**Hand-over after the visit to the machine builder**

They build a small assembly machine with three fast servo axes and need a matched set of three brushed DC servo motors, each with speed feedback at the rear. Their present source is closing. Volume is 10,000 sets a year, so 30,000 motors.

**Electrical**
- 24 V from their own servo amplifier, which has an adjustable lasting current limit and passes 45 A for 0.5 s.
- 90 W at the shaft during moves; moves fill up to 60 % of each few-second cycle.
- Stall torque 1.2 N·m at 20 °C. Speed limit 12,000 rpm.
- Unloaded, 0 to 5,000 rpm within 8 ms.
- No detents: the axes creep, and any cogging shows in the work.
- The amplifier's speed input wants 0.52 V DC per 1,000 rpm.
- One plug per motor that cannot be mated wrongly.

**Fit**
- Their plate has a 13 mm locating bore and six M2.5 screws on a 26 mm circle, reaching 3.5 mm into the motor.
- The pinion has a 6 mm bore and a set screw. It needs 20 mm of shaft in front of the mounting face, with a flat 2 mm from the axis.
- Body within 40 mm diameter (cables have their own channel) and 105 mm behind the mounting face.
- A set weighs at most 1.25 kg without cables.

**Loads and surroundings**
- 28 N radially, 5 mm in front of the face; 5 N axially when running; 110 N when the pinion is pressed on.
- 20 g shocks; −30 to 100 °C, with ratings at 25 °C.
- Two motors sit in the open head and need their rear connections covered. The third sits in a cabinet, with its connections open for measuring.

**Cost:** €70 factory cost per motor, feedback included.

**Our side:** a precision-component maker with presswork, moulding, machining, grinding, wire forming, gear cutting and clean assembly. Suppliers cover castings, forgings, sintered parts, sheet metal, heat treatment, plating, magnets, windings and electronics.

The designer's answer:

**1. What the moves ask of the winding**

At 24 V I aim for 7,900 rpm free. At 90 W the shaft then gives about 0.121 N·m at 7,100 rpm, drawing 4.2 A. Over 60 % duty that is 4.2 × √0.6 = 3.3 A rms. I set the lasting limit to 3.8 A. Stall sets the resistance: 1.2 N·m at 0.029 N·m/A is 41 A, so 24 / 41 = 0.58 Ω in all.

**2. No iron in the rotor**

A slotted steel rotor is the usual answer. At 28.7 mm diameter and 30 mm length it has 157 g·cm², which takes 11 ms to 5,000 rpm. A slimmer one saves inertia but still cogs, so it loses.

I use a self-supporting copper cup turning round a fixed two-pole magnet. The cup's 40 g at 13.25 mm radius make 70 g·cm², and the whole rotor about 80. The time constant is 8.0e-6 × 0.58 / 0.029² = 5.5 ms, and 5,000 rpm takes about the same.

The cup has 13 rhombic coils of 14 turns in 0.5 mm wire. Its 182 turns of 120 mm make 21.8 m in two parallel halves: 0.49 Ω. The brushes add an estimated 0.09 Ω. Winding equipment doesn't fit the cost aim, so the cup is bought baked and sized.

**3. The return path against the mass limit**

The magnet is NdFeB, 23.6 mm across and 30 mm long. The cup runs from 24.3 to 28.7 mm and carries a 0.1 mm glass band. In a 29.5 mm bore this leaves 0.35 mm inside and 0.3 mm outside.

The mild-steel housing closes the flux and is 35 mm outside, so its wall is 2.75 mm. That is thin: 0.8 T × 13.25 / 2.75 = 3.9 T if all the flux returned over the magnet's length. It has to spread along the 69 mm housing, and some will leak. A 37 mm housing adds about 60 g a motor and takes the set to 1.27 kg. I keep 35 mm for now, but the 0.8 T gap field is only an estimate. Before release a field calculation must bear it out, or the wall must grow as far as the mass limit lets it; then it is to be tested.

**4. Holding a magnet from one end**

The cup closes at the rear, so the magnet hangs from the front. A stainless tube is pressed 10 mm into the flange and the magnet is bonded over it. At 20 g the 81 g magnet pulls 16 N at 15 mm, 5 MPa in the tube's 9.03/7 mm spigot. The flange is aluminium, since steel against the magnet's end would bridge its poles. A 2 mm pin in a slot fixes the pole direction.

**5. A 13 mm bore that must locate the motor**

A turned spigot round the bearing would leave it only about 11 mm and add one more fit between shaft and plate. So the 6 × 13 × 5 front bearing stands 1 mm out of the flange and is the pilot itself. The 4 × 13 × 5 rear bearing does the same for the tachometer adapter.

With bearing centres 68 mm apart, 28 N at 5 mm loads the front one with 28 × 74.5 / 68 = 31 N and the rear one with 3 N. Outer rings are bonded in 13.02 mm seats; inner rings slide on ground journals.

A ring pressed on outside each bearing takes axial load, so the shaft needs no bearing shoulders. Pinion pressing goes through the front ring and bearing into the flange. End play is set to 0.1 mm.

The shaft is hardened 420. At stall, even a 5 mm circle inside the flatted section sees only 49 MPa.

**6. Brushes that follow wear in a short chamber**

Straight brushes in radial holders need length for brush and spring outside an 8.5 mm commutator, inside a 30 mm chamber. Levers put that length round the shaft. Each copper-graphite lever swings on a 1.5 mm pin 10.5 mm from the shaft.

A 0.5 mm wire torsion spring gives 8 N·mm. With a 9.5 mm arm that is 0.84 N on the track, and about 0.6 N after 2 mm of wear. The 1.2 g brush needs at most 0.24 N to stay down at 20 g.

The foot is 2 mm wide, one bar pitch. Track and winding seat are turned with the rotor running on its journals, because a commutator built up from 13 loose bars isn't round enough.

One PPS-GF40 carrier holds pins and terminals, insulates the levers from the housing and covers the shield's hub. Its key enters the housing, so brushes and poles line up to an estimated 3°.

**7. Closing the ends without screws**

Through-screws find no room in a 2.75 mm wall. The flange is bonded and cross-pinned. The end shield is bonded, and the housing's rim is staked into its groove. This is cheap, but the motor can't be reopened.

**8. Speed signal and wiring**

A bought 22 mm DC tachometer without bearings gives 0.52 V per 1,000 rpm directly; an encoder would need a converter. Its rotor is bonded on the 4 mm rear shaft. A set screw holds its stator after it is turned to neutral.

Power runs in 2 × 1 mm² and the signal in 2 × 0.5 mm², both to one keyed plug rated 60 A peak. Its cut corners stop it going in turned round. With that key alone, one axis's plug would fit another's socket and the wrong axis would move. So each motor of a set also has a 1.2 mm groove in its own place on the plug's nose, for a rib in its socket. A 41 A peak for 0.5 s warms the winding by about 27 K and the power cores by 4 K. Two motors get a shrink sleeve over the rear; the third stays open.

**Making, at 30,000 motors a year**
- Housing: turned from seamless tube, which saves boring out bar.
- Flange, magnet tube, press rings: turned.
- Shaft: turned, knurled, flat milled, hardened, ground.
- End shield: die-cast for its notches and windows; only the fits and the staking groove are turned. This serves the cost aim.
- Commutator plate, carrier, bushes, dust washer, adapter: moulded in PPS-GF40, with draft.
- Bars and terminals: stamped. Pivot pins: turned from wire, with a groove near each end, both ends alike. Springs: coiled.
- Bought: magnet, cup, brushes, bearings, tachometer, clips, lock and pole pins, screws, plugs with three keys.

**Assembly**
1. Mould the plate round shaft and bars. Turn the seat, bond the cup, weld the taps, band and pot. Turn the track and balance.
2. Fit pole pin, tube and magnet to the flange. Bond it into the housing and drive the lock pin.
3. Fit the front bearing, then the rotor from the rear.
4. Fit springs, levers and clips to the carrier. Slide it in with the brushes held apart.
5. Bond and stake the end shield; add dust washer and rear bearing.
6. Press the front ring on until its bearing side is 19 mm from the shaft's end, and the rear ring against a feeler gauge.
7. Screw on the adapter; fit tachometer rotor, then stator. Solder the cables, each pair with its own axis's plug, tie, and sleeve where wanted.

Service: once sleeve, tie and signal cores are off, the tachometer's stator comes free by its set screw; a worn motor is exchanged whole.

**Check against the brief**
- 24 V, 90 W at 60 % duty: to be tested; 3.3 A rms calculated. Lasting output is only about 80 W.
- 1.2 N·m stall: missed by calculation. A cold winding only just reaches it before any loss in the cable; one metre of 2 × 1 mm² adds 0.035 Ω and leaves 24 / 0.615 × 0.029 = 1.13 N·m, and a hot winding gives less. Before release, magnet, cup and housing must become longer, by an amount to be worked out for the whole cable run and then tested; that adds mass and inertia, so 1.25 kg a set, 105 mm and 8 ms must be checked again for the longer motor. The model doesn't have it yet: magnet, cup and housing are still at their present lengths.
- 5,000 rpm in 8 ms: 5.5 ms calculated; to be tested.
- 12,000 rpm: to be tested, as a mechanical limit; 24 V alone takes the shaft to only about 7,900 rpm. Bar tails sit under the plastic and the rotor is balanced in two planes.
- No detents: met; no iron teeth turn past the magnet.
- Speed signal: met, 0.52 V per 1,000 rpm.
- Plug: met, with the machine's sockets bought in the same three keys. The cut corners stop it going in turned round, and the groove lets it into its own axis's socket only.
- Plate and pinion: met. Pilot 13 mm, thread depth 4.1 mm, shaft 20 mm with its flat 2 mm from the axis.
- Size: met, 35 mm diameter without the cables, their ties and the sleeve's bulge over them, and 92 mm long over the sleeve.
- Mass: met, 1.09 kg a set by estimate.
- 28 N radial and 5 N axial: shaft stress is low, as 28 N × 6.5 mm to the front bearing's centre bends the 6 mm shaft at 9 MPa; bearing life to be tested.
- 110 N pressing: ring grip to be tested.
- 20 g: magnet tube and brush force hold by calculation; the motor is to be tested.
- −30 to 100 °C: wire is class 180, sleeve 135 °C, ties 125 °C. Bonds, and torque when hot, to be tested.
- Covered rears: met on two motors, third open.
- €70: not costed. The cast shield, staked rim and bought cup serve it; prices for the bought parts must be asked for and added to our own work before release.

The saturated housing wall stays open until its field is worked out. Trade-offs I accept: brushes that can't be replaced, no shaft seal, and no temperature sensor, so the winding depends on the amplifier's current limit. The 3.8 A is for 25 °C and must be lowered for hotter surroundings, to values found by test.

design.py (build123d, millimetres) builds the pieces and their assembly, and ends with product, the parts list, where each made piece names the folder of its shop programs. Its other words: bodies: what moves as one, the first standing still; joins: how the copies of a body hold; joints: a tree, each at 0 in the pose drawn; flexible: thin and springy; stops: copies that meet at the end of a range; springs: their two ends; cables: drawn only; order: each copy with the way it comes from, and how far; show: about six seconds of the product at work; stands: false if it is held, hung or bolted down; mounted: what a wall, door or bench holds; set: formed after fitting; part_of: the larger machine; in_place: wound, tied or threaded where it sits; yearly: how many are made in a year; spec: the ratings, loads, sizes and flows of such a product; drives: what moves each axis; tools: tool points with their payload; tolerances: datums, sizes and fits that matter, by piece. Part 1 of 2:

FILE: design.py
"""Each piece is drawn in its motor's frame: z along the shaft, 0 at the mounting face and rising toward the rear
the plus terminal on +x. The brush gear is drawn with its brush on +x and turned to BRUSH_ANGLE."""
import functools
import math

from build123d import *


LEAD_IN = 0.3
DRAFT, SLIM_DRAFT, CAST_DRAFT = 1, 0.6, 3

# Housing, the magnet's return path
BODY_D, BODY_L, HOUSING_L = 35, 71, 69
NOSE_D, NOSE_L, SEAM_D, SEAM_W = 34.6, 7.5, 34.2, 0.9
FACE_PROUD = 0.3  # the flange stands out of the housing, so that the motor seats on it alone
GAP_BORE = 29.5
CHAMBER_BORE, CHAMBER_Z = 30, 54.5  # room for the brush gear
STAKE_D, STAKE_Z, STAKE_RIM_W = 32.4, 68.4, 0.45  # a rim on the rear face is upset into a groove of the end shield
LOCK_D, LOCK_L, LOCK_Z, LOCK_SUNK = 1.5, 4, 3, 0.6  # spring pin; the flange is turned in its seat until the two holes meet, and they are sized through both

# Timing: the pole pin clocks the magnet to the flange, the lock pin the flange to the housing, and a key the brush carrier to the housing.
# With their play, and 2 degrees between the magnet's axis and its slot, the brushes stand within about 3 degrees of the poles.
POLE_PIN_D, POLE_PIN_L, POLE_PIN_OUT, POLE_PIN_R, POLE_PIN_ROOM = 2, 6, 2, 8.5, 0.5
KEYWAY_D, KEYWAY_R, KEYWAY_Z, KEY_Z = 3, 14.6, 63.5, 64  # in the housing's rear shoulder

# Flange and magnet
FLANGE_D, FLANGE_T, HUB_D = 31, 6.5, 23.4
CASE_PLAY = 0.02  # flange and end shield slide in on retaining compound; at 100 C they strain the housing to 140 MPa at most
MOUNT_HOLES, MOUNT_PCD, MOUNT_THREAD, MOUNT_PITCH, MOUNT_DEPTH = 6, 26, 2.5, 0.45, 5
MAGNET_D, MAGNET_Z, MAGNET_L = 23.6, 15, 30
TUBE_D, TUBE_BORE, TUBE_SEAT, TUBE_Z, TUBE_PRESS = 9.5, 7, 9, 5, 0.03
BOND_GAP = 0.1

# Bearings: 686 in front, 624 behind. Each stands out of its face as a centring pilot.
BEARING_D, BEARING_W, PILOT = 13, 5, 1
SEAT_D = BEARING_D + CASE_PLAY  # the outer rings are bonded and the inner ones slide: of 0.013 to 0.02 of radial play (MC5) only -30 C takes any, 0.005
FRONT_RACE_D, REAR_RACE_D = 8.2, 6.9
RELIEF_D, RELIEF_L = 11, 0.6  # the seats bear on the outer rings only
FRONT_SEAT_Z, REAR_SEAT_Z = BEARING_W - PILOT, BODY_L + PILOT - BEARING_W
# The front ring places the rotor: its punch bottoms on the shaft's end, 19 +-0.05 from the bearing. The rear ring is pressed on against a feeler gauge.
END_PLAY, RING_PRESS, RING_EDGE = 0.1, 0.03, 0.1  # each ring holds 500 N
FRONT_RING_D, FRONT_RING_T, FRONT_RING_BOSS = 11, 1.3, (8, 0.2)
REAR_RING_D, REAR_RING_T, REAR_RING_Z = 6.8, 2, BODY_L + PILOT + END_PLAY

# Shaft
SHAFT_D, SHAFT_OUT, FLAT_L, FLAT_DEPTH = 6, 20, 16.5, 1
TAIL_D, TAIL_OUT = 4, 15.6
JOURNAL_PLAY = 0.004  # both journals are ground to g5
KNURL_D, KNURL_Z, SHOULDER_Z = 6.3, 47, 50.5  # under the commutator plate

# Commutator
# The track is turned on the moulded, welded and potted rotor, which runs on its journals: 0.02 of run-out, 0.003 from bar to bar.
BARS, COMMUTATOR_D, TRACK_STOCK, TRACK_Z = 13, 8.5, 0.1, 54.4
BAR_W, BAR_T, BAR_BEND, BAR_END_Z = 1.5, 0.6, 0.8, 62.8  # the track reaches 1 past the brush at the rear and 1.4 in front
BAR_TAIL_W, BAR_TAIL_L, BAR_TAIL_ANGLE = 0.9, 0.6, 45  # dives under the plastic, and holds the track down at 12,000 rpm
BAR_STEP = 360 / BARS
BAR_R = COMMUTATOR_D / 2 + TRACK_STOCK  # the strip's face
RISER_Z, LUG_R, LUG_D = 52.8, 9.2, 3
UNDERCUT = 0.15  # the plastic lies this far below the copper
PLATE_HUB_D, PLATE_HUB_Z, PLATE_WEB_Z, PLATE_NOSE_Z = 9.5, 46, 50.3, 64.8
PLATE_RIM_Z, PLATE_RIM_BORE, PLATE_D = 46.5, 21.2, 26.2

# Winding: one wire in 13 rhombic coils, with a tap to a bar after each
# 14 turns a coil of 0.5 wire, 0.55 over its enamel and bonding coat, give 29 mNm/A, 7,900 rpm at 24 V and, with the brushes, 0.58 ohm
TURNS, WIRE, COATED_WIRE, LAYERS = 14, 0.5, 0.55, 4
WINDING_BORE, COIL_FRONT_Z, COIL_REAR_Z = 24.3, 8, 51.5
WINDING_D = WINDING_BORE + 2 * LAYERS * COATED_WIRE
CUP_SEAT_D = WINDING_BORE - BOND_GAP / 2  # seat and shoulder are turned true to the shaft; the cup's mouth runs out 0.05 at most
TAP_R, TAP_BEND, TAP_END_R, WELD_SINK = 13.75, 0.8, 8.4, 0.02
BAND_T, BAND_L = 0.1, 24
CAP_BORE, CAP_Z, CAP_ROUND = 14, 53.7, 0.5
# Balanced in two planes to G 6.3 at 12,000 rpm, 0.17 g mm each. A bead of this size corrects 0.6 g mm; the balancing machine sets its angle and length.
PUTTY_BORE, PUTTY_D, PUTTY_T, PUTTY_ARC = 24.8, 27.6, 0.7, 90

# End shield
SHIELD_D, SHIELD_T, SHIELD_Z, SKIRT_BORE, CAST_FILLET = 33, 3, 66, 30.4, 0.5
RIM_D = 32.8  # the bright rim that stands out of the housing
SHIELD_HUB_D, SHIELD_ROOT_D, SHIELD_HUB_Z, LIP_BORE, LIP_T, LIP_EDGE = 12.2, 16, 64.5, 9, 1, 0.5  # a cone
NOTCH_W, NOTCH_R, NOTCH_ANGLE, KEY_T = 6, 14.4, -60, 1.6
WASHER_BORE, WASHER_WEB, WASHER_FLAT_X = 4.6, 0.9, 4.9  # the gate sits on the flat
PLAY, ROOT_FILLET = 0.2, 0.3  # between moulded and cast faces; inside corners of mouldings

# Brush gear
BRUSH_ANGLE, BRUSH_Z, BRUSH_W, ARM_W = 55, 55.8, 6, 3
FOOT_W = 2  # one bar pitch: the coils that it shorts lose 0.7 W at 7,900 rpm
PIVOT, EYE_D, ELBOW_X = (4.5, 9.5), 5.2, 8.2
BRUSH_LIFT = 23.7  # the elbow meets the guard wall
PIN_D, PIN_L, PIN_EDGE = 1.5, 12, 0.15  # moulded into the carrier, with 1.5 of plastic behind it
GROOVE_D, GROOVE_W, GROOVE_FROM = 1.2, 0.35, 0.75  # for a retaining washer DIN 6799 size 1.2, which wants a land of 0.6
CLIP_D, CLIP_T, CLIP_MOUTH = 3, 0.3, 1
BUSH_D, BUSH_BORE, BUSH_FLANGE_D, BUSH_FLANGE_T = 3.2, 1.7, 4.6, 0.8
BRUSH_PLAY = 0.1  # the bush floats by this toward the boss, and by this and the groove's play toward the clip
PIN_Z = BRUSH_Z - 2 * BRUSH_PLAY - GROOVE_W - GROOVE_FROM
CARRIER_D, CARRIER_Z, CARRIER_BACK_Z = 29.4, SHIELD_Z + PLAY, BODY_L - SHIELD_T
BOSS_D, BOSS_Z = 3.6, BRUSH_Z + BRUSH_W + BUSH_FLANGE_T + BRUSH_PLAY
GUARD_R, GUARD_T, GUARD_Z, GUARD_FROM, GUARD_SPAN = 14, 1.25, 57, -20, 105
HOOD_Z, HOOD_W = 63.7, 0.95  # a hood over the shield's hub: bare live parts stay 1.2 or more from the metal of the case
PEG_D, PEG_H = 1.4, 1.8  # the spring's tail drops in between this peg and the guard wall
SPRING_WIRE, SPRING_R, SPRING_PITCH, SPRING_COILS = 0.5, 2.3, 0.56, 4
SPRING_ARM_ANGLE, SPRING_TAIL_ANGLE, SPRING_HOOK, SPRING_BEND = -35, -40, 2, 1
SPRING_PRELOAD = 50  # degrees: 8 N mm; 0.8 N on the commutator, and 0.6 N when the brush has worn 2 mm

# Terminals: 2.8 x 0.5 tabs to DIN 46244, in collars of the brush carrier
TAB_W, TAB_T, TAB_R, TAB_HOLE, TAB_CORNER = 2.8, 0.5, 12.8, 1.3, 0.6
TAB_FOOT_Z, TAB_TIP_Z, TAB_HOLE_Z = 61, 77.5, 76
ANCHOR_D, ANCHOR_Z = 1.5, 69.5  # the plastic keys through this hole
COLLAR_W, COLLAR_T, COLLAR_Z = 4.8, 2.4, 73.5

# Tachometer and its adapter
TACHO_D, TACHO_END_Z = 22, 89.1
TACHO_SPIGOT_D, TACHO_Z, TACHO_ROTOR_D, TACHO_TAG_X, TACHO_TAG_H = 20, 75, 16, 3, 1.2
TACHO_HUB_D = 6.8  # its rotor slides on dry until the hub meets the rear ring; the adhesive then wicks in from the shaft's end
ADAPTER_Z, ADAPTER_FLOOR = 80, 1.5
CLAMP_D, CLAMP_PITCH, CLAMP_L, CLAMP_Z, CLAMP_ANGLE, CLAMP_BOSS_W = 2, 0.4, 4, 77, 90, 5  # a set screw holds its stator, once that is turned to neutral
RIB_W, RIB_R = 4, 14.3  # keeps the cables from slipping round under the tie
SCREW_D, SCREW_PITCH, SCREW_L, SCREW_PCD, SCREW_ANGLE, SCREW_HOLE = 1.6, 0.35, 4, 16.5, 45, 1.8

# The three units: place of the mounting face, yaw, rise of the rear, roll of the stator, angle of the shaft's flat
LAYOUT = {"middle": ((0, 0, 17.5), 0, 0, -35, 0),
          "left": ((-49, -9, 18.5), -9, 0, -85, -10),
          "right": ((35.1, -30.8, 17.5), 0, 4, -5, 180)}
LYING = {name: Pos(at) * Rot(0, 0, yaw) * Rot(rise - 90, 0, 0) for name, (at, yaw, rise, _, _) in LAYOUT.items()}
UNITS = {name: LYING[name] * Rot(0, 0, LAYOUT[name][3]) for name in LAYOUT}

# Cables, 2 x 1 mm2 for power and 2 x 0.5 mm2 for the signal, ETFE: the angles at which the power and the signal cable lie on the tachometer, and where their jackets end
CABLE_D, GUARD_HOSE_D, CORE_D, SIGNAL_CORE_D, STRAND_D = 4.2, 4.9, 1.6, 1.3, 0.9
CABLE_ANGLES = {"middle": (56, 36), "left": (56, 36), "right": (-38, -18)}
JACKET_ENDS = {"middle": (13.5, 81.5), "left": (16, 84), "right": (13.6, 84.5)}
CORE_FINISH = {"red": "#7c2a2c plastic", "black": "black plastic", "green": "#1f4638 plastic", "yellow": "#9c9146 plastic"}
TIE_W, TIE_T, TIE_HEAD = 3.2, 1, (4.6, 5.6, 5.4)
BODY_TIE_Z, TACHO_TIE_Z = 48.5, 82
CORE_LIE_R = (TACHO_D + CORE_D) / 2 + 0.1
PLUG, POWER_PITCH, POWER_PIN_D, SIGNAL_PITCH, SIGNAL_PIN_D = (22, 21, 9), 7.2, 3.5, 2.5, 0.8
PLUG_KEYS, PLUG_KEY_W, PLUG_KEY_DEPTH = {"middle": -2.5, "left": 4.4, "right": 7.9}, 1.2, 1  # a groove beside the sockets, elsewhere for each axis

# Shrink sleeves, inside: z, radius round the axis, and the radii at which the cables, the rib and the terminals lift them
SLEEVE_T, SLEEVE_FOLD = 0.5, 2.3
PINCHES = {"middle": (7, -35, 5, 91.3), "left": (14.5, 55, 5, 92)}  # the seam where each is pinched shut: radius, angle, length, z of its edge
SLEEVES = {"middle": [(69.3, 16.4, 20.2, 12.2, 12.4), (70.1, 16.3, 19.9, 12.2, 12.4), (71, 16.2, 19.5, 12.2, 12.4), (72.6, 14.6, 18.7, 12.2, 12.4), (74.6, 12.4, 17.5, 12.2, 12.2),
                      (77, 12.2, 16.1, 13.2, 11.8), (79.4, 11.5, 14.7, 12.2, 11.2), (81.6, 11.5, 14.2, 12.6, 10.8), (83.8, 11.1, 12.8, 9.8, 10.4), (86, 11.1, 12.1, 8.7, 9.6),
                      (88, 11, 11.4, 8.6, 8.6), (89.2, 9.9, 10.4, 7.5, 7.5), (89.8, 8, 9.4, 5.6, 5.6), (90.3, 6, 8, 3.6, 3.6), (90.8, 4.2, 5.4, 1.8, 1.8)],
           "left": [(70.1, 16.4, 20.3, 12.2, 12.4), (71, 16.1, 20.2, 12.2, 12.4), (72, 15.1, 19.9, 12.2, 12.4), (73.3, 13.5, 19.5, 12.2, 12.4), (75, 12, 18.7, 12.2, 12.2), (77.2, 13, 17.6, 12.2, 12.2),
                    (79.4, 11.4, 17.2, 12.2, 11.2), (81.6, 11.3, 17.2, 11.2, 10.8), (83.8, 12, 17, 9.6, 10.8), (86, 11.1, 15.6, 8.7, 9.6), (88, 11, 14.5, 8.6, 8.6),
                    (89.2, 9.9, 14, 7.5, 7.5), (89.9, 7.6, 13.3, 5.2, 5.2), (90.6, 5.4, 12.2, 3, 3), (91.3, 3.6, 10.4, 1.2, 1.2)]}


def polar(r, angle, z=0):
    return Vector(r * math.cos(math.radians(angle)), r * math.sin(math.radians(angle)), z)


def taper(length, degrees=DRAFT):
    return length * math.tan(math.radians(degrees))


def half_section(*corners):
    """The sketch of a round piece, from its (radius, z) corners."""
    with BuildSketch(Plane.XZ) as section:
        with BuildLine():
            Polyline(*corners, close=True)
        make_face()
    return section.sketch


def ring_section(bore, d, z0, z1, edge=0):
    """The sketch of a plain ring with broken edges."""
    with BuildSketch(Plane.XZ) as section:
        with Locations((bore / 2, z0)):
            Rectangle((d - bore) / 2, z1 - z0, align=Align.MIN)
        if edge:
            chamfer(section.vertices(), edge)
    return section.sketch


def level_edges(part, z):
    return part.edges().filter_by(Plane.XY).filter_by_position(Axis.Z, z - 0.01, z + 0.01)


# ---------------------------------------------------------------- stator

STAKE_RIM_Z = HOUSING_L + (SHIELD_D - STAKE_D) / 2 * (HOUSING_L - STAKE_Z) / STAKE_RIM_W


def make_housing(staked=True):
    c, r, nose, front, rear = LEAD_IN, BODY_D / 2, NOSE_D / 2, FLANGE_D / 2, SHIELD_D / 2
    step, rim = (CHAMBER_BORE - GAP_BORE) / 2, rear + STAKE_RIM_W
    mouth = [(STAKE_D / 2, HOUSING_L), (STAKE_D / 2, STAKE_Z), (rear, STAKE_Z)] if staked else [(rim, HOUSING_L), (rim, STAKE_RIM_Z), (rear + c / 2, STAKE_RIM_Z), (rear, STAKE_RIM_Z - c / 2)]
    with BuildPart() as housing:
        revolve(half_section((front + c, FACE_PROUD), (nose - c, FACE_PROUD), (nose, FACE_PROUD + c), (nose, NOSE_L - SEAM_W), (SEAM_D / 2, NOSE_L - SEAM_W),
                             (SEAM_D / 2, NOSE_L), (r, NOSE_L), (r, HOUSING_L - c), (r - c, HOUSING_L), *mouth, (rear, SHIELD_Z), (CHAMBER_BORE / 2, SHIELD_Z), (CHAMBER_BORE / 2, CHAMBER_Z),
                             (GAP_BORE / 2, CHAMBER_Z - step), (GAP_BORE / 2, FLANGE_T), (front, FLANGE_T), (front, FACE_PROUD + c)), Axis.Z)
        with Locations(Plane((0, -r, LOCK_Z), z_dir=(0, -1, 0))):
            Hole(LOCK_D / 2, r / 2)
        with Locations(polar(KEYWAY_R, NOTCH_ANGLE, SHIELD_Z)):
            Hole(KEYWAY_D / 2, SHIELD_Z - KEYWAY_Z)
    return housing.part


def drilled(d, depth):
    """The sketch of a blind hole with its 118 degree point, from z = 0 upward."""
    return half_section((0, 0), (d / 2, 0), (d / 2, depth), (0, depth + taper(d / 2, 31)))


LOCK_DEPTH = FLANGE_D / 2 - (NOSE_D / 2 - LOCK_SUNK - LOCK_L) + 0.5
MOUNT_TAPPED = MOUNT_DEPTH - 2 * MOUNT_PITCH
POLE_PIN_DEPTH = POLE_PIN_L - POLE_PIN_OUT + POLE_PIN_ROOM


def make_flange():
    c, r, seat, hub, bore = LEAD_IN, (FLANGE_D - CASE_PLAY) / 2, SEAT_D / 2, HUB_D / 2, TUBE_SEAT / 2
    with BuildPart() as tapped:
        revolve(drilled(MOUNT_THREAD - MOUNT_PITCH, MOUNT_DEPTH), Axis.Z)
        Cylinder(MOUNT_THREAD / 2, MOUNT_TAPPED, align=(Align.CENTER, Align.CENTER, Align.MIN))
    with BuildPart() as lock_hole:
        revolve(drilled(LOCK_D, LOCK_DEPTH), Axis.Z)
    with BuildPart() as pole_hole:
        revolve(drilled(POLE_PIN_D, POLE_PIN_DEPTH), Axis.Z)
    with BuildPart() as flange:
        revolve(half_section((seat + c, 0), (r - c, 0), (r, c), (r, FLANGE_T - 2 * c), (r - 2 * c, FLANGE_T), (hub, FLANGE_T), (hub, MAGNET_Z - c), (hub - c, MAGNET_Z),
                             (bore, MAGNET_Z), (bore, FRONT_SEAT_Z + RELIEF_L), (RELIEF_D / 2, FRONT_SEAT_Z + RELIEF_L), (RELIEF_D / 2, FRONT_SEAT_Z),
                             (seat, FRONT_SEAT_Z), (seat, c)), Axis.Z)
        with PolarLocations(MOUNT_PCD / 2, MOUNT_HOLES):
            add(tapped.part, mode=Mode.SUBTRACT)
        with Locations(Plane((0, -r, LOCK_Z), z_dir=(0, 1, 0))):
            add(lock_hole.part, mode=Mode.SUBTRACT)
        with Locations(Plane(polar(POLE_PIN_R, BRUSH_ANGLE, MAGNET_Z), z_dir=(0, 0, -1))):
            add(pole_hole.part, mode=Mode.SUBTRACT)
    return flange.part


def make_lock_pin():
    with BuildPart() as pin:
        revolve(ring_section(0.6 * LOCK_D, LOCK_D, 0, LOCK_L, RING_EDGE), Axis.Z, revolution_arc=345)
    return pin.part


def make_pole_pin():
    r, c = POLE_PIN_D / 2, POLE_PIN_D / 10
    with BuildPart() as pin:
        revolve(half_section((0, 0), (r - c, 0), (r, c), (r, POLE_PIN_L - c), (r - c, POLE_PIN_L), (0, POLE_PIN_L)), Axis.Z)
    return pin.part


def make_magnet_tube():
    c, seat, r, end = LEAD_IN, (TUBE_SEAT + TUBE_PRESS) / 2, TUBE_D / 2, MAGNET_Z + MAGNET_L
    with BuildPart() as tube:
        revolve(half_section((TUBE_BORE / 2, TUBE_Z), (seat - c, TUBE_Z), (seat, TUBE_Z + 2 * c), (seat, MAGNET_Z), (r, MAGNET_Z),
                             (r, end - c), (r - c, end), (TUBE_BORE / 2, end)), Axis.Z)
    return tube.part


def make_magnet():
    """Two poles across the diameter; each brush stands on a pole's centre line, where the rhombic coil that it shorts is idle.
    The slot for the pole pin is ground on the north pole's centre line."""
    with BuildPart() as magnet:
        revolve(ring_section(TUBE_D + BOND_GAP, MAGNET_D, MAGNET_Z, MAGNET_Z + MAGNET_L, LEAD_IN), Axis.Z)
        with Locations(Pos(0, 0, MAGNET_Z) * Rot(0, 0, BRUSH_ANGLE)):
            Box(MAGNET_D, POLE_PIN_D + BOND_GAP, POLE_PIN_OUT + POLE_PIN_ROOM, align=(Align.MIN, Align.CENTER, Align.MIN), mode=Mode.SUBTRACT)
    return magnet.part


def make_inner_ring(bore, race_d):
    with BuildPart() as ring:
        revolve(ring_section(bore, race_d, 0, BEARING_W), Axis.Z)
    return ring.part


def make_outer_ring(race_d):
    with BuildPart() as ring:
        revolve(ring_section(race_d + 0.4, BEARING_D, 0, BEARING_W, 0.15), Axis.Z)
    return ring.part


# ---------------------------------------------------------------- rotor

def make_shaft():
    c, r, tail, end = LEAD_IN, (SHAFT_D - JOURNAL_PLAY) / 2, (TAIL_D - JOURNAL_PLAY) / 2, BODY_L + TAIL_OUT
    with BuildPart() as shaft:
        revolve(half_section((0, -SHAFT_OUT), (r - c, -SHAFT_OUT), (r, c - SHAFT_OUT), (r, KNURL_Z), (KNURL_D / 2, KNURL_Z), (KNURL_D / 2, SHOULDER_Z),
                             (tail, SHOULDER_Z), (tail, end - c), (tail - c, end), (0, end)), Axis.Z)
        with Locations((0, FLAT_DEPTH - SHAFT_D / 2, -SHAFT_OUT)):
            Box(SHAFT_D, FLAT_DEPTH, FLAT_L, align=(Align.CENTER, Align.MAX, Align.MIN), mode=Mode.SUBTRACT)
    return shaft.part


@functools.cache
def make_bar(turned=True):
    """A copper strip bent to an L: the track that the brushes run on, its anchoring tail, and a riser with a round lug for a tap of the winding."""
    r = BAR_R
    with BuildPart() as bar:
        with BuildSketch(Plane.XZ) as section:
            with BuildLine():
                Polyline((r, BAR_END_Z), (r, RISER_Z), (LUG_R, RISER_Z), (LUG_R, RISER_Z - BAR_T), (r - BAR_T, RISER_Z - BAR_T), (r - BAR_T, BAR_END_Z), close=True)
            make_face()
            fillet(section.vertices().sort_by_distance((r, RISER_Z))[0], BAR_BEND)
            fillet(section.vertices().sort_by_distance((r - BAR_T, RISER_Z - BAR_T))[0], BAR_BEND + BAR_T)
        extrude(amount=BAR_W / 2, both=True)
        with BuildSketch(Plane.XY.offset(RISER_Z)):
            with Locations((LUG_R, 0)):
                Circle(LUG_D / 2)
        extrude(amount=-BAR_T)
        with BuildSketch(Plane.XY.offset(BAR_END_Z)):
            with Locations((r - BAR_T / 2, 0)):
                Rectangle(BAR_T, BAR_TAIL_W)
        revolve(axis=Axis((r - BAR_T - BAR_BEND, 0, BAR_END_Z), (0, -1, 0)), revolution_arc=BAR_TAIL_ANGLE)
        extrude(bar.faces().filter_by(GeomType.PLANE).sort_by(Axis.Z)[-1], amount=BAR_TAIL_L)
        if turned:
            revolve(ring_section(COMMUTATOR_D, COMMUTATOR_D + 1, TRACK_Z, PLATE_NOSE_Z), Axis.Z, mode=Mode.SUBTRACT)
    return bar.part


PLATE_NOSE_D = COMMUTATOR_D - 2 * UNDERCUT - 2 * taper(PLATE_NOSE_Z - RISER_Z + UNDERCUT, SLIM_DRAFT)


def plate_body(stock=0):
    """The commutator plate before shaft and bars take their room; with stock, as moulded, before the winding's seat and the nose's lead-in are turned."""
    seat, hub, face, core = CUP_SEAT_D / 2 + stock, PLATE_HUB_D / 2, RISER_Z - UNDERCUT, COMMUTATOR_D / 2 - UNDERCUT
    shoulder, r, bore, c = COIL_REAR_Z - stock, PLATE_D / 2, PLATE_RIM_BORE / 2, LEAD_IN
    rim = [(seat, PLATE_RIM_Z), (seat + taper(shoulder - PLATE_RIM_Z), shoulder)] if stock else [(seat - c, PLATE_RIM_Z), (seat, PLATE_RIM_Z + c), (seat, shoulder)]
    with BuildPart() as body:
        revolve(half_section((0, PLATE_HUB_Z), (hub, PLATE_HUB_Z), (hub + taper(PLATE_WEB_Z - PLATE_HUB_Z), PLATE_WEB_Z), (bore - taper(PLATE_WEB_Z - PLATE_RIM_Z), PLATE_WEB_Z),
                             (bore, PLATE_RIM_Z), *rim, (r, shoulder), (r - taper(face - shoulder), face),
                             (core, face), (PLATE_NOSE_D / 2, PLATE_NOSE_Z), (0, PLATE_NOSE_Z)), Axis.Z)
        fillet(level_edges(body.part, PLATE_WEB_Z), 2 * ROOT_FILLET)
        fillet(level_edges(body.part, face).sort_by(SortBy.LENGTH)[0], BAR_BEND + UNDERCUT)
        if not stock:
            chamfer(level_edges(body.part, PLATE_NOSE_Z), c)
    return body.part


def make_plate():
    with BuildPart() as plate:
        add(plate_body())
        add(make_shaft(), mode=Mode.SUBTRACT)
        with PolarLocations(0, BARS):
            add(make_bar(), mode=Mode.SUBTRACT)
    return plate.part


@functools.cache
def make_coil():
    """The baked cup. Each tap is a loop of the wire, bare at its end; it is bent in over its bar's lug once the cup sits on the plate."""
    weld_z = RISER_Z + WIRE / 2 - WELD_SINK
    with BuildPart() as tap:
        with BuildLine(Plane.XZ):
            FilletPolyline((TAP_R, COIL_REAR_Z), (TAP_R, weld_z), (TAP_END_R, weld_z), radius=TAP_BEND)
        with BuildSketch(Plane.XY.offset(COIL_REAR_Z)):
            with Locations((TAP_R, 0)):
                SlotOverall(2 * COATED_WIRE, WIRE, rotation=90)
        sweep()
    with BuildPart() as coil:
        revolve(ring_section(WINDING_BORE, WINDING_D, COIL_FRONT_Z, COIL_REAR_Z), Axis.Z)
        fillet(level_edges(coil.part, COIL_FRONT_Z), WIRE / 2)
        with PolarLocations(0, BARS):
            add(tap.part)
    return coil.part


def make_band():
    z = (COIL_FRONT_Z + COIL_REAR_Z - BAND_L) / 2
    with BuildPart() as band:
        revolve(ring_section(WINDING_D, WINDING_D + 2 * BAND_T, z, z + BAND_L), Axis.Z)
    return band.part


def make_glue_cap():
    """Epoxy over the welds and the taps: with the bond on the plate's seat it passes the torque from the winding to the plate."""
    with BuildPart() as cap:
        revolve(ring_section(CAP_BORE, WINDING_D, COIL_REAR_Z, CAP_Z), Axis.Z)
        fillet(level_edges(cap.part, CAP_Z), CAP_ROUND)
        add(plate_body(), mode=Mode.SUBTRACT)
        with PolarLocations(0, BARS):
            add(make_bar(), mode=Mode.SUBTRACT)
        add(make_coil(), mode=Mode.SUBTRACT)
    return cap.part


def make_putty():
    with BuildPart() as putty:
        revolve(ring_section(PUTTY_BORE, PUTTY_D, 0, PUTTY_T), Axis.Z, revolution_arc=PUTTY_ARC)
        chamfer(level_edges(putty.part, PUTTY_T).filter_by(GeomType.CIRCLE), PUTTY_T / 3)
    return putty.part


def make_front_ring():
    """Its boss bears on the inner ring only."""
    (boss_d, boss_h), bore, r, c = FRONT_RING_BOSS, (SHAFT_D - RING_PRESS) / 2, FRONT_RING_D / 2, RING_EDGE
    with BuildPart() as ring:
        revolve(half_section((bore, -FRONT_RING_T), (r - LEAD_IN, -FRONT_RING_T), (r, LEAD_IN - FRONT_RING_T), (r, -boss_h), (boss_d / 2, -boss_h),
                             (boss_d / 2, 0), (bore + c, 0), (bore, -c)), Axis.Z)
    return ring.part


def make_rear_ring():
    with BuildPart() as ring:
        revolve(ring_section(TAIL_D - RING_PRESS, REAR_RING_D, 0, REAR_RING_T, RING_EDGE), Axis.Z)
    return ring.part


# ---------------------------------------------------------------- brush cover

def notches():
    """The two notches in the shield's rim, seen from the rear."""
    with BuildSketch() as sketch:
        with PolarLocations(NOTCH_R, 2, NOTCH_ANGLE):
            RectangleRounded(NOTCH_W, NOTCH_W, 0.8, align=(Align.MIN, Align.CENTER))
    return sketch.sketch


def collars(grow):
    with BuildSketch() as sketch:
        with PolarLocations(TAB_R, 2):
            RectangleRounded(COLLAR_T + 2 * grow, COLLAR_W + 2 * grow, 0.8 + grow)
    return sketch.sketch


def shield_openings(top, bottom):
    """Notches and terminal windows; they widen toward the front, where the carrier comes in."""
    with BuildPart() as openings:
        for outline in (notches(), collars(PLAY / 2)):
            extrude(Plane.XY.offset(top) * outline, amount=bottom - top, taper=-CAST_DRAFT)
    return openings.part


def hub_radius(z):
    return (SHIELD_HUB_D + (SHIELD_ROOT_D - SHIELD_HUB_D) * (z - SHIELD_HUB_Z) / (CARRIER_BACK_Z - SHIELD_HUB_Z)) / 2


def shield_underside():
    """The corners of the shield's cast inner side, from the hub outward."""
    skirt = SKIRT_BORE / 2
    return [(SHIELD_HUB_D / 2, SHIELD_HUB_Z), (SHIELD_ROOT_D / 2, CARRIER_BACK_Z),
            (skirt, CARRIER_BACK_Z), (skirt + taper(CARRIER_BACK_Z - SHIELD_Z, 2 * CAST_DRAFT), SHIELD_Z)]


def make_end_shield():
    c, r, rim, seat, lip = LEAD_IN, (SHIELD_D - CASE_PLAY) / 2, RIM_D / 2, SEAT_D / 2, SHIELD_HUB_Z + LIP_T
    with BuildPart() as shield:
        revolve(half_section((LIP_BORE / 2, SHIELD_HUB_Z + LIP_EDGE), (LIP_BORE / 2 + LIP_EDGE, SHIELD_HUB_Z), *shield_underside(),
                             (r - c, SHIELD_Z), (r, SHIELD_Z + c), (r, STAKE_Z), (STAKE_D / 2, STAKE_Z),
                             (STAKE_D / 2, HOUSING_L), (rim, HOUSING_L), (rim, BODY_L - c), (rim - c, BODY_L),
                             (seat + c, BODY_L), (seat, BODY_L - c), (seat, REAR_SEAT_Z), (RELIEF_D / 2, REAR_SEAT_Z), (RELIEF_D / 2, lip), (LIP_BORE / 2, lip)), Axis.Z)
        fillet(level_edges(shield.part, CARRIER_BACK_Z), CAST_FILLET)
        add(shield_openings(BODY_L, SHIELD_Z), mode=Mode.SUBTRACT)
        with Locations((0, 0, BODY_L)):
            with PolarLocations(SCREW_PCD / 2, 2, SCREW_ANGLE):
                Hole(SCREW_D / 2, BODY_L - SHIELD_Z)
    return shield.part


def make_dust_washer():
    """Keeps brush dust out of the rear bearing; the recess clears its inner ring."""
    t, r, recess = REAR_SEAT_Z - SHIELD_HUB_Z - LIP_T - PLAY, (RELIEF_D - PLAY) / 2, REAR_RACE_D / 2 + PLAY
    with BuildPart() as washer:
        revolve(half_section((WASHER_BORE / 2, 0), (r, 0), (r - taper(t), t), (recess + t - WASHER_WEB, t), (recess, WASHER_WEB),
                             (WASHER_BORE / 2 + taper(WASHER_WEB), WASHER_WEB)), Axis.Z)
        split(bisect_by=Plane((WASHER_FLAT_X, 0, 0), z_dir=polar(1, 0, taper(1))), keep=Keep.BOTTOM)
    return washer.part


def make_terminal():
    with BuildPart() as terminal:
        with BuildSketch(Plane.YZ.offset(TAB_R - TAB_T / 2)):
            with Locations((0, TAB_FOOT_Z)):
                RectangleRounded(TAB_W, TAB_TIP_Z - TAB_FOOT_Z, TAB_CORNER, align=(Align.CENTER, Align.MIN))
            with Locations((0, TAB_HOLE_Z)):
                Circle(TAB_HOLE / 2, mode=Mode.SUBTRACT)
            with Locations((0, ANCHOR_Z)):
                Circle(ANCHOR_D / 2, mode=Mode.SUBTRACT)
        extrude(amount=TAB_T)
    return terminal.part


PIVOTS = [Vector(PIVOT).rotate(Axis.Z, BRUSH_ANGLE + half) for half in (0, 180)]


def hood_room():
    """The sketch of the room that the carrier leaves for the shield's hub."""
    flare = CARRIER_BACK_Z - CAST_FILLET
    return half_section((0, HOOD_Z), (hub_radius(HOOD_Z) + PLAY, HOOD_Z), (hub_radius(flare) + PLAY, flare), (SHIELD_ROOT_D / 2 + CAST_FILLET, CARRIER_BACK_Z), (0, CARRIER_BACK_Z))


def make_carrier():
    """Insulates and carries the brush gear. Its key enters the housing's keyway; its lugs lie over the housing's shoulder, and clock the shield by its notches."""
    front, back = Plane.XY.offset(CARRIER_Z), Plane.XY.offset(CARRIER_BACK_Z)
    tip = spring_points()[-1]
    peg = Vector(tip.X, tip.Y) - polar(PEG_D, SPRING_TAIL_ANGLE) - polar((PEG_D + SPRING_WIRE) / 2 + PLAY, SPRING_TAIL_ANGLE + 90)
    key_r = (KEYWAY_D - PLAY) / 2
    with BuildPart() as key:
        revolve(half_section((0, KEY_Z), (key_r - LEAD_IN, KEY_Z), (key_r - taper(CARRIER_Z - KEY_Z), KEY_Z + LEAD_IN), (key_r, CARRIER_Z), (0, CARRIER_Z)), Axis.Z)
        split(bisect_by=Plane.YZ.offset(GUARD_R - KEYWAY_R))
    with BuildPart() as carrier:
        with BuildSketch(front):
            Circle(CARRIER_D / 2)
        extrude(amount=CARRIER_BACK_Z - CARRIER_Z, taper=DRAFT)
        revolve(half_section((0, HOOD_Z), *[(hub_radius(z) + PLAY + HOOD_W, z) for z in (HOOD_Z, CARRIER_Z)], (0, CARRIER_Z)), Axis.Z)
        revolve(hood_room(), Axis.Z, mode=Mode.SUBTRACT)
        with BuildSketch(front):
            with PolarLocations(NOTCH_R + PLAY / 2, 2, NOTCH_ANGLE):
                RectangleRounded(KEY_T, NOTCH_W - PLAY, 0.7, align=(Align.MIN, Align.CENTER))
        extrude(amount=BODY_L - CARRIER_Z, taper=DRAFT)
        extrude(back * collars(0), amount=COLLAR_Z - CARRIER_BACK_Z, taper=DRAFT)
        with BuildSketch(front):
            with BuildLine(mode=Mode.PRIVATE) as guard:
                CenterArc((0, 0), GUARD_R, BRUSH_ANGLE + GUARD_FROM, GUARD_SPAN)
            with PolarLocations(0, 2):
                SlotArc(guard.edge(), GUARD_T)
        extrude(amount=GUARD_Z - CARRIER_Z, taper=SLIM_DRAFT)
        with PolarLocations(KEYWAY_R, 1, NOTCH_ANGLE):
            add(key.part)
        with BuildSketch(front):
            with Locations(*[peg.rotate(Axis.Z, BRUSH_ANGLE + half) for half in (0, 180)]):
                Circle(PEG_D / 2)
        extrude(amount=-PEG_H, taper=DRAFT)
        with BuildSketch(front):
            with Locations(*PIVOTS):
                Circle(BOSS_D / 2)
        extrude(amount=BOSS_Z - CARRIER_Z, taper=DRAFT)
        fillet([edge for edge in level_edges(carrier.part, CARRIER_Z).filter_by(GeomType.CIRCLE) if abs(edge.radius - BOSS_D / 2) < 0.01], ROOT_FILLET)
        with Locations(*[pivot + (0, 0, PIN_Z) for pivot in PIVOTS]):
            add(make_pivot_pin(), mode=Mode.SUBTRACT)
        with PolarLocations(0, 2):
            add(make_terminal(), mode=Mode.SUBTRACT)
    return carrier.part


def arm_normal(side):
    """The outward normal of the brush arm's back (side 1) or of its edge toward the commutator (side -1)."""
    span = Vector(ELBOW_X, 0) - Vector(PIVOT)
    return polar(1, math.degrees(math.atan2(span.Y, span.X) + side * math.acos((EYE_D - ARM_W) / 2 / span.length)))


def make_brush():
    eye, elbow, back, belly = Vector(PIVOT), Vector(ELBOW_X, 0), arm_normal(1), arm_normal(-1)
    with BuildPart() as brush:
        with BuildSketch(Plane.XY.offset(BRUSH_Z)) as outline:
            Polygon(eye + belly * EYE_D / 2, elbow + belly * ARM_W / 2, elbow + back * ARM_W / 2, eye + back * EYE_D / 2, align=None)
            Rectangle(ELBOW_X, FOOT_W, align=(Align.MIN, Align.CENTER))
            with Locations(elbow):
                Circle(ARM_W / 2)
            with Locations(eye):
                Circle(EYE_D / 2)
                Circle((BUSH_D + BOND_GAP) / 2, mode=Mode.SUBTRACT)
            Circle(COMMUTATOR_D / 2, mode=Mode.SUBTRACT)
            fillet(outline.vertices().sort_by_distance((ELBOW_X - ARM_W / 2, FOOT_W / 2))[0], ROOT_FILLET)
        extrude(amount=BRUSH_W)
    return brush.part


def make_brush_bush():
    """Keeps the current out of the pivot. z = 0 is the underside of its flange."""
    r, end = BUSH_D / 2, -BRUSH_W - BRUSH_PLAY
    with BuildPart() as bush:
        revolve(half_section((BUSH_BORE / 2, end), (r - LEAD_IN / 2, end), (r, end + LEAD_IN), (r, 0), (BUSH_FLANGE_D / 2, 0),
                             (BUSH_FLANGE_D / 2 - taper(BUSH_FLANGE_T), BUSH_FLANGE_T), (BUSH_BORE / 2, BUSH_FLANGE_T)), Axis.Z)
    return bush.part


def pin_outline():
    r, c = PIN_D / 2, PIN_EDGE
    return [(0, 0), (r - c, 0), (r, c), (r, PIN_L - c), (r - c, PIN_L), (0, PIN_L)]


PIN_GROOVES = (GROOVE_FROM, PIN_L - GROOVE_FROM - GROOVE_W)


def make_pivot_pin():
    """Alike at both ends: one groove anchors it in the carrier, the other takes the clip."""
    with BuildPart() as pin:
        revolve(half_section(*pin_outline()), Axis.Z)
        for z in PIN_GROOVES:
            revolve(ring_section(GROOVE_D, 2 * PIN_D, z, z + GROOVE_W), Axis.Z, mode=Mode.SUBTRACT)
    return pin.part


def make_pivot_clip():
    """Open toward +x."""
    with BuildPart() as clip:
        with BuildSketch():
            Circle(CLIP_D / 2)
            Circle(GROOVE_D / 2, mode=Mode.SUBTRACT)
            Rectangle(CLIP_D, CLIP_MOUTH, align=(Align.MIN, Align.CENTER), mode=Mode.SUBTRACT)
            with Locations(*[polar(GROOVE_D / 2, angle) for angle in (-120, 120)]):
                Circle(CLIP_MOUTH / 2 - 0.05, mode=Mode.SUBTRACT)
        extrude(amount=CLIP_T)
    return clip.part


SPRING_Z = BOSS_Z + SPRING_WIRE / 2
SPRING_WRAP = 360 * SPRING_COILS + 180 + SPRING_ARM_ANGLE - SPRING_TAIL_ANGLE


def spring_points():
    """Hook tip, hook corner, start and end of the coil, tail tip. The hook bears on the brush's back, the tail on the guard wall."""
    arm, tail, back = polar(1, SPRING_ARM_ANGLE), polar(1, SPRING_TAIL_ANGLE), arm_normal(1)
    start = Vector(PIVOT) + polar(SPRING_R, SPRING_ARM_ANGLE - 90, SPRING_Z)
    end = Vector(PIVOT) + polar(SPRING_R, SPRING_TAIL_ANGLE + 90, SPRING_Z + SPRING_PITCH * SPRING_WRAP / 360)
    corner = start + arm * (((EYE_D + SPRING_WIRE) / 2 - back.dot(start - Vector(PIVOT))) / back.dot(arm))
    reach = GUARD_R - GUARD_T / 2 - SPRING_WIRE / 2 + 0.03
    length = math.sqrt(end.dot(tail) ** 2 + reach ** 2 - end.X ** 2 - end.Y ** 2) - end.dot(tail)
    return corner - (0, 0, SPRING_BEND + SPRING_HOOK), corner, start, end, end + tail * length


def make_brush_spring():
    hook, corner, start, end, tip = spring_points()
    with BuildPart() as spring:
        with BuildLine():
            FilletPolyline(hook, corner, start, radius=SPRING_BEND)
            helix = Helix(SPRING_PITCH, end.Z - start.Z, SPRING_R, lefthand=True, mode=Mode.PRIVATE)
            add(helix.rotate(Axis.Z, SPRING_ARM_ANGLE - 90).translate((*PIVOT, SPRING_Z)))
            Line(end, tip)
        with BuildSketch(Plane(hook)):
            Circle(SPRING_WIRE / 2)
        sweep()
    return spring.part


# ---------------------------------------------------------------- tachometer, wiring

def make_adapter(tapped=True):
    """Centres the tachometer on the rear bearing."""
    top, height = TACHO_D / 2 + 0.05, ADAPTER_Z - BODY_L
    socket, pilot, floor = (TACHO_SPIGOT_D + BOND_GAP) / 2, (BEARING_D + PLAY) / 2, BODY_L + ADAPTER_FLOOR
    with BuildPart() as adapter:
        with BuildSketch(Plane.XY.offset(BODY_L)):
            with PolarLocations(RIB_R, 1, NOTCH_ANGLE):
                RectangleRounded(RIB_R - socket + 1, RIB_W, 1.2, align=(Align.MAX, Align.CENTER))
            with PolarLocations(RIB_R, 1, CLAMP_ANGLE):
                RectangleRounded(RIB_R / 2, CLAMP_BOSS_W, 1.2, align=(Align.MAX, Align.CENTER))
        extrude(amount=height, taper=DRAFT)
        revolve(half_section((0, BODY_L), (top + taper(height, SLIM_DRAFT), BODY_L), (top, ADAPTER_Z), (0, ADAPTER_Z)), Axis.Z)
        revolve(half_section((0, BODY_L), (pilot, BODY_L), (pilot + taper(ADAPTER_FLOOR), floor), (socket, floor),
                             (socket + taper(ADAPTER_Z - floor, SLIM_DRAFT), ADAPTER_Z), (0, ADAPTER_Z)), Axis.Z, mode=Mode.SUBTRACT)
        fillet(level_edges(adapter.part, floor).sort_by(SortBy.LENGTH)[-1], ROOT_FILLET)
        with Locations((0, 0, floor)):
            with PolarLocations(SCREW_PCD / 2, 2, SCREW_ANGLE):
                Hole(SCREW_HOLE / 2, ADAPTER_FLOOR)
        if tapped:
            with Locations(Plane(polar(RIB_R, CLAMP_ANGLE, CLAMP_Z), z_dir=polar(1, CLAMP_ANGLE))):
                Hole(CLAMP_D / 2, RIB_R / 2)
    return adapter.part


def make_screw():
    with BuildPart() as screw:
        revolve(half_section((0, -SCREW_L), (0.6, -SCREW_L), (SCREW_D / 2, 0.2 - SCREW_L), (SCREW_D / 2, 0), (1.5, 0), (1.5, 1.45), (1.35, SCREW_D), (0, SCREW_D)), Axis.Z)
        with BuildSketch(Plane.XY.offset(SCREW_D)):
            RegularPolygon(0.75, 6, major_radius=False)
        extrude(amount=-0.8, mode=Mode.SUBTRACT)
    return screw.part


def make_set_screw():
    r, c = CLAMP_D / 2, 0.24
    with BuildPart() as screw:
        revolve(half_section((0, -CLAMP_L), (r - c, -CLAMP_L), (r, c - CLAMP_L), (r, 0), (0, 0)), Axis.Z)
        with BuildSketch():
            RegularPolygon(0.45, 6, major_radius=False)
        extrude(amount=-1.5, mode=Mode.SUBTRACT)
    return screw.part


def make_tacho_stator():
    r, spigot, room = TACHO_D / 2, TACHO_SPIGOT_D / 2, TACHO_ROTOR_D / 2 + 0.5
    with BuildPart() as stator:
        revolve(half_section((room, TACHO_Z), (spigot - LEAD_IN, TACHO_Z), (spigot, TACHO_Z + LEAD_IN), (spigot, ADAPTER_Z), (r, ADAPTER_Z), (r, TACHO_END_Z - 1),
                             (r - 1, TACHO_END_Z), (0, TACHO_END_Z), (0, TACHO_END_Z - 1.5), (room, TACHO_END_Z - 1.5)), Axis.Z)
        with Locations((0, 0, TACHO_END_Z)):
            with PolarLocations(TACHO_TAG_X, 2):
                Box(0.4, 1.6, TACHO_TAG_H, align=(Align.CENTER, Align.CENTER, Align.MIN))
    return stator.part


def make_tacho_rotor():
    c, bore, hub, r = LEAD_IN, (TAIL_D + BOND_GAP / 2) / 2, TACHO_HUB_D / 2, TACHO_ROTOR_D / 2
    seat, front, end = REAR_RING_Z + REAR_RING_T, TACHO_Z + 1, BODY_L + TAIL_OUT
    with BuildPart() as rotor:
        revolve(half_section((bore + c, seat), (hub, seat), (hub, front), (r - c, front), (r, front + c), (r, end - c), (r - c, end), (bore, end), (bore, seat + c)), Axis.Z)
    return rotor.part


def taut(circles, grow, z):
    """The outline of a skin drawn tight round some (centre, radius) circles."""
    ways = [polar(1, angle) for angle in range(0, 360, 2)]
    walls = [max(centre.dot(way) + r for centre, r in circles) + grow for way in ways]
    rays = [polar(1, angle) for angle in range(-170, 190, 10)]
    points = [ray * min(wall / ray.dot(way) for wall, way in zip(walls, ways) if ray.dot(way) > 0.3) for ray in rays]
    with BuildSketch(Plane.XY.offset(z)) as outline:
        make_face(Edge.make_spline(points, periodic=True, parameters=list(range(len(points) + 1))))
    return outline.sketch


def make_sleeve(unit):
    """Heat-shrink over tachometer, terminals and cable ends, ridged where the cores lie under it, and pinched shut at the rear."""
    def sections(grow):
        for z, core, cables, rib, tabs in SLEEVES[unit]:
            under = [*[(cables, angle) for angle in CABLE_ANGLES[unit]], *[(rib, angle) for angle in (NOTCH_ANGLE, CLAMP_ANGLE - 4, CLAMP_ANGLE + 4)],
                     (tabs, 0), (tabs, 180), *[(min(tabs + 0.3, CORE_LIE_R - 1.1), angle) for angle in (90, 120, 150)]]
            lifts = [(polar(r, angle), SLEEVE_FOLD) for r, angle in under]
            yield taut([(Vector(), core), *lifts], grow, z + grow * min(1, max(0, z + 2 - TACHO_END_Z) / 3))
    pinch_r, pinch_angle, pinch_l, pinch_z = PINCHES[unit]
    with BuildPart() as sleeve:
        loft(list(sections(SLEEVE_T)))
        with BuildSketch(Plane.XY.offset(TACHO_END_Z)):
            with PolarLocations(pinch_r, 1, pinch_angle):
                SlotOverall(pinch_l, 2 * SLEEVE_T, rotation=90)
        extrude(amount=pinch_z - TACHO_END_Z)
        loft(list(sections(0)), mode=Mode.SUBTRACT)
    return sleeve.part


def make_tie(bundle, head_at, head_angle):
    """A cable tie drawn round some (centre, radius) circles, its tail cut off at the head."""
    with BuildPart() as tie:
        for grow, mode in ((TIE_T, Mode.ADD), (0, Mode.SUBTRACT)):
            extrude(taut(bundle, grow, 0), amount=TIE_W / 2, both=True, mode=mode)
        with BuildPart(mode=Mode.PRIVATE) as head:
            Box(*TIE_HEAD, align=(Align.MIN, Align.CENTER, Align.CENTER))
            fillet(head.edges(), 1.2)
            with Locations((TIE_HEAD[0], 0, 0)):
                Box(1.2, TIE_T, TIE_W)
        with Locations(Pos(head_at) * Rot(0, 0, head_angle)):
            add(head.part)
    return tie.part


def make_plug(unit):
    """Two power and two signal sockets in a nose that its two cut corners key; the cables enter at x = 0.
    The groove on top takes a rib that only this axis's socket has in that place."""
    length, width, height = PLUG
    with BuildPart() as plug:
        Box(0.6 * length, width, height, align=(Align.MIN, Align.CENTER, Align.MIN))
        fillet(plug.edges().filter_by(Axis.X), 1)
        with BuildSketch(Plane.YZ.offset(0.6 * length)) as nose:
            with Locations((0, height / 2)):
                Rectangle(width - 2, height - 2)
            chamfer(nose.vertices().group_by(Axis.X)[0], 2)
            with Locations((PLUG_KEYS[unit], height - 1)):
                Rectangle(PLUG_KEY_W, PLUG_KEY_DEPTH, align=(Align.CENTER, Align.MAX), mode=Mode.SUBTRACT)
            with Locations((-SIGNAL_PITCH, height / 2)):
                with GridLocations(POWER_PITCH, 0, 2, 1):
                    Circle(POWER_PIN_D / 2, mode=Mode.SUBTRACT)
            with Locations((POWER_PITCH - SIGNAL_PIN_D, height / 2)):
                with GridLocations(0, SIGNAL_PITCH, 1, 2):
                    Circle(SIGNAL_PIN_D / 2, mode=Mode.SUBTRACT)
        extrude(amount=0.4 * length)
    return plug.part


# The runs of the power and the signal cable: first in the frame of the lying motor, then over the floor
NEAR_RUNS = {"middle": ([(13.3, 5, 79.2), (18.6, 7.2, 70)],
                        [(14.5, 0.1, 79.1), (19.8, 1.2, 70), (22.1, 4.2, 63.9)]),
             "left": ([(15.1, -8.4, 77.3), (17.3, -9.6, 69.8), (18, -10.2, 63), (15.9, -12.2, 53.6), (14.6, -13.4, BODY_TIE_Z), (14.4, -13.5, 35), (13.6, -14.4, 21), (15.3, -12.8, 8), (17.2, -10, -1)],
                      [(11.3, -13.1, 77.3), (13.1, -14.9, 69.8), (13.9, -15.2, 63), (12.1, -15.8, 53.9), (10.8, -16.6, BODY_TIE_Z), (11.3, -17.3, 36.1), (15.4, -18.1, 25.9), (19.7, -13.6, 13)]),
             "right": ([(11, -9.2, 82.2), (16.4, -8.5, 75.1), (22.8, -6.8, 66.7), (25.9, -6.2, 54), (25.4, -6.3, 39), (23.8, -6.3, 24.5), (20.4, -5.5, 9), (19.2, -4, -0.5)],
                       [(13.4, -5.1, 81.8), (18.3, -3.7, 73.3), (21.8, -1.5, 64.1), (21.8, -2.4, 50), (19.3, -7, 32), (14.5, -13.6, 19.5), (10.6, -16.7, 7), (10, -17, -0.5)])}
FAR_RUNS = {"middle": ([(22.7, 58, 4.8), (28.1, 46.3, 2.5), (37.9, 36.4, 2.2), (48.9, 34.4, 2.2), (59.4, 38.9, 2.2), (73.4, 56, 2.4), (85, 69.5, 2.3), (92.9, 75.8, 3.6)],
                       [(26.2, 57, 8), (33.3, 47.1, 3.1), (41.7, 40.6, 2.3), (50.4, 38.9, 3.9), (58.4, 41.4, 6.1), (67.2, 50.9, 6.4), (71.5, 59.4, 4.8), (81.6, 72.4, 2.4), (89.7, 79, 3.6)]),
            "left": ([(-34.3, -30, 16.5), (-39.3, -41, 10.5), (-48.8, -50.4, 6.9), (-59, -56.4, 6.4), (-71, -60.6, 5.8)],
                     [(-28, -13, 21), (-32, -26.6, 12.5), (-39, -41.3, 5.8), (-49.8, -52.1, 2.5), (-60.4, -58.8, 2.3), (-70.4, -64.5, 3.2)]),
            "right": ([(53.4, -47, 15), (55.9, -57, 9), (59.5, -65, 5.4)],
                      [(46.9, -47.5, 25), (50.3, -57, 13), (54.7, -65.9, 6.2)])}
HOSE_POINTS = {"right": (6, 5), "left": (3, 3), "middle": (4, 5)}  # black hose covers each jacket up to this point of its run
MARKER_POINTS = {("left", 0): 4}  # a pale hose covers this many points of the run before the plug
PLUGS = {"middle": Pos(98, 83) * Rot(0, 0, 40), "left": Pos(-81, -66.5) * Rot(0, 0, 200), "right": Pos(60, -74) * Rot(0, 0, -70)}
LOOM_TIE = Pos(83.6, 71, 3.3) * Rot(0, 0, -42) * Rot(-90, 0, 0)


def near_point(unit, cable, z):
    x, y, _ = min(NEAR_RUNS[unit][cable], key=lambda point: abs(point[2] - z))
    return Vector(x, y)


def make_body_tie():
    return make_tie([(Vector(), BODY_D / 2), *[(near_point("left", cable, BODY_TIE_Z), CABLE_D / 2) for cable in (0, 1)]], polar(20.4, -27), -22)


def make_tacho_tie():
    cables = [(near_point("right", cable, TACHO_TIE_Z), GUARD_HOSE_D / 2) for cable in (0, 1)]
    cores = [(polar(CORE_LIE_R, angle), CORE_D / 2) for angle in (0, -90, -105, -120)]
    return make_tie([(Vector(), TACHO_D / 2), *cores, *cables], polar(TACHO_D / 2 + 0.4, -142), -142)


def make_loom_tie():
    return make_tie([(Vector(side * CABLE_D / 2, 0), CABLE_D / 2) for side in (-1, 1)], Vector(-2.2, -2.3), -115)


MOTORS = list(UNITS.values())

GEARS = [motor * Rot(0, 0, BRUSH_ANGLE + half) for motor in MOTORS for half in (0, 180)]
SEGMENTS = [motor * Rot(0, 0, BRUSH_ANGLE + k * BAR_STEP) for motor in MOTORS for k in range(BARS)]

if __name__ == "__main__":
    def each(places, piece, at=Location()):
        return [place * at * piece for place in places]

    assembly = Compound(children=[
        *each(MOTORS, make_housing()),  # Housing
        *each(MOTORS, make_flange()),  # Flange
        *each(MOTORS, make_lock_pin(), Pos(0, LOCK_SUNK - NOSE_D / 2, LOCK_Z) * Rot(-90, 0, 0)),  # Lock pin
        *each(MOTORS, make_pole_pin(), Pos(polar(POLE_PIN_R, BRUSH_ANGLE, MAGNET_Z + POLE_PIN_OUT - POLE_PIN_L))),  # Pole pin
        *each(MOTORS, make_magnet_tube()),  # Magnet tube
        *each(MOTORS, make_magnet()),  # Magnet
        *each(MOTORS, make_outer_ring(FRONT_RACE_D), Pos(0, 0, -PILOT)),  # Front bearing outer
        *each(MOTORS, make_inner_ring(SHAFT_D, FRONT_RACE_D), Pos(0, 0, -PILOT)),  # Front bearing inner
        *each([LYING[name] * Rot(0, 0, LAYOUT[name][4]) for name in LAYOUT], make_shaft()),  # Shaft
        *each(MOTORS, make_plate(), Rot(0, 0, BRUSH_ANGLE)),  # Commutator plate
        *each(SEGMENTS, make_bar()),  # Commutator bar
        *each(MOTORS, make_coil(), Rot(0, 0, BRUSH_ANGLE)),  # Coil
        *each(MOTORS, make_band()),  # Winding band
        *each(MOTORS, make_glue_cap(), Rot(0, 0, BRUSH_ANGLE)),  # Glue cap
        *each([motor * end for motor in MOTORS for end in (Pos(0, 0, COIL_FRONT_Z) * Rot(180, 0, 0), Pos(0, 0, CAP_Z))], make_putty()),  # Balancing putty
        *each(MOTORS, make_front_ring(), Pos(0, 0, -PILOT)),  # Front press ring
        *each(MOTORS, make_carrier()),  # Brush carrier
        *each([motor * Rot(0, 0, half) for motor in MOTORS for half in (0, 180)], make_terminal()),  # Terminal
        *each(GEARS, make_brush()),  # Brush
        *each(GEARS, make_brush_bush(), Pos(*PIVOT, BRUSH_Z + BRUSH_W)),  # Brush bush
        *each(GEARS, make_pivot_pin(), Pos(*PIVOT, PIN_Z)),  # Pivot pin
        *each(GEARS, make_pivot_clip(), Pos(*PIVOT, PIN_Z + GROOVE_FROM)),  # Pivot clip
        *each(GEARS, make_brush_spring()),  # Brush spring
        *each(MOTORS, make_end_shield()),  # End shield
        *each(MOTORS, make_dust_washer(), Pos(0, 0, SHIELD_HUB_Z + LIP_T)),  # Dust washer
        *each(MOTORS, make_outer_ring(REAR_RACE_D), Pos(0, 0, REAR_SEAT_Z)),  # Rear bearing outer
        *each(MOTORS, make_inner_ring(TAIL_D, REAR_RACE_D), Pos(0, 0, REAR_SEAT_Z)),  # Rear bearing inner
        *each(MOTORS, make_rear_ring(), Pos(0, 0, REAR_RING_Z)),  # Rear press ring
        *each(MOTORS, make_adapter()),  # Tacho adapter
        *each([motor * Pos(polar(SCREW_PCD / 2, SCREW_ANGLE + half, BODY_L + ADAPTER_FLOOR)) for motor in MOTORS for half in (0, 180)], make_screw()),  # Adapter screw with thread lock
        *each(MOTORS, make_tacho_stator()),  # Tacho stator
        *each(MOTORS, make_tacho_rotor()),  # Tacho rotor
        *each(MOTORS, make_set_screw(), Rot(0, 0, CLAMP_ANGLE) * Pos(TACHO_SPIGOT_D / 2 + CLAMP_L, 0, CLAMP_Z) * Rot(0, 90, 0)),  # Tacho set screw
        UNITS["middle"] * make_sleeve("middle"),  # Shrink sleeve middle-1
        UNITS["left"] * make_sleeve("left"),  # Shrink sleeve left-1
        LYING["left"] * Pos(0, 0, BODY_TIE_Z) * make_body_tie(),  # Body cable tie-1
        LYING["right"] * Pos(0, 0, TACHO_TIE_Z) * make_tacho_tie(),  # Tacho cable tie-1
        LOOM_TIE * make_loom_tie(),  # Loom cable tie-1
        PLUGS["middle"] * make_plug("middle"),  # Plug middle-1
        PLUGS["left"] * make_plug("left"),  # Plug left-1
        PLUGS["right"] * make_plug("right"),  # Plug right-1
    ])


# ---------------------------------------------------------------- product

def spot(place, point):
    return [round(v, 3) for v in (place * Pos(point)).position]


def way(place, direction=(0, 0, 1)):
    return [round(v, 6) for v in (place * Pos(direction)).position - place.position]


def copies(piece, n, count=1):
    """The names of the copies of a piece in motor n."""
    return [f"{piece}-{(n - 1) * count + k + 1}" for k in range(count)]


def cable(d, finish, points, bodies=None):
    points = [Vector(point) for point in points]
    chords = [b - a for a, b in zip(points, points[1:])]
    inner = [(a / a.dot(a) + b / b.dot(b)).normalized() for a, b in zip(chords, chords[1:])] or [chords[0].normalized()]
    first, last = [chord * (2 * chord.dot(heading) / chord.dot(chord)) - heading for chord, heading in ((chords[0], inner[0]), (chords[-1], inner[-1]))]
    headings = [first, *inner[:len(points) - 2], last]
    return {"d": d, "finish": finish, "through": [[body, list(point), list(heading)] for body, point, heading in zip(bodies or ["stator"] * len(points), points, headings)]}
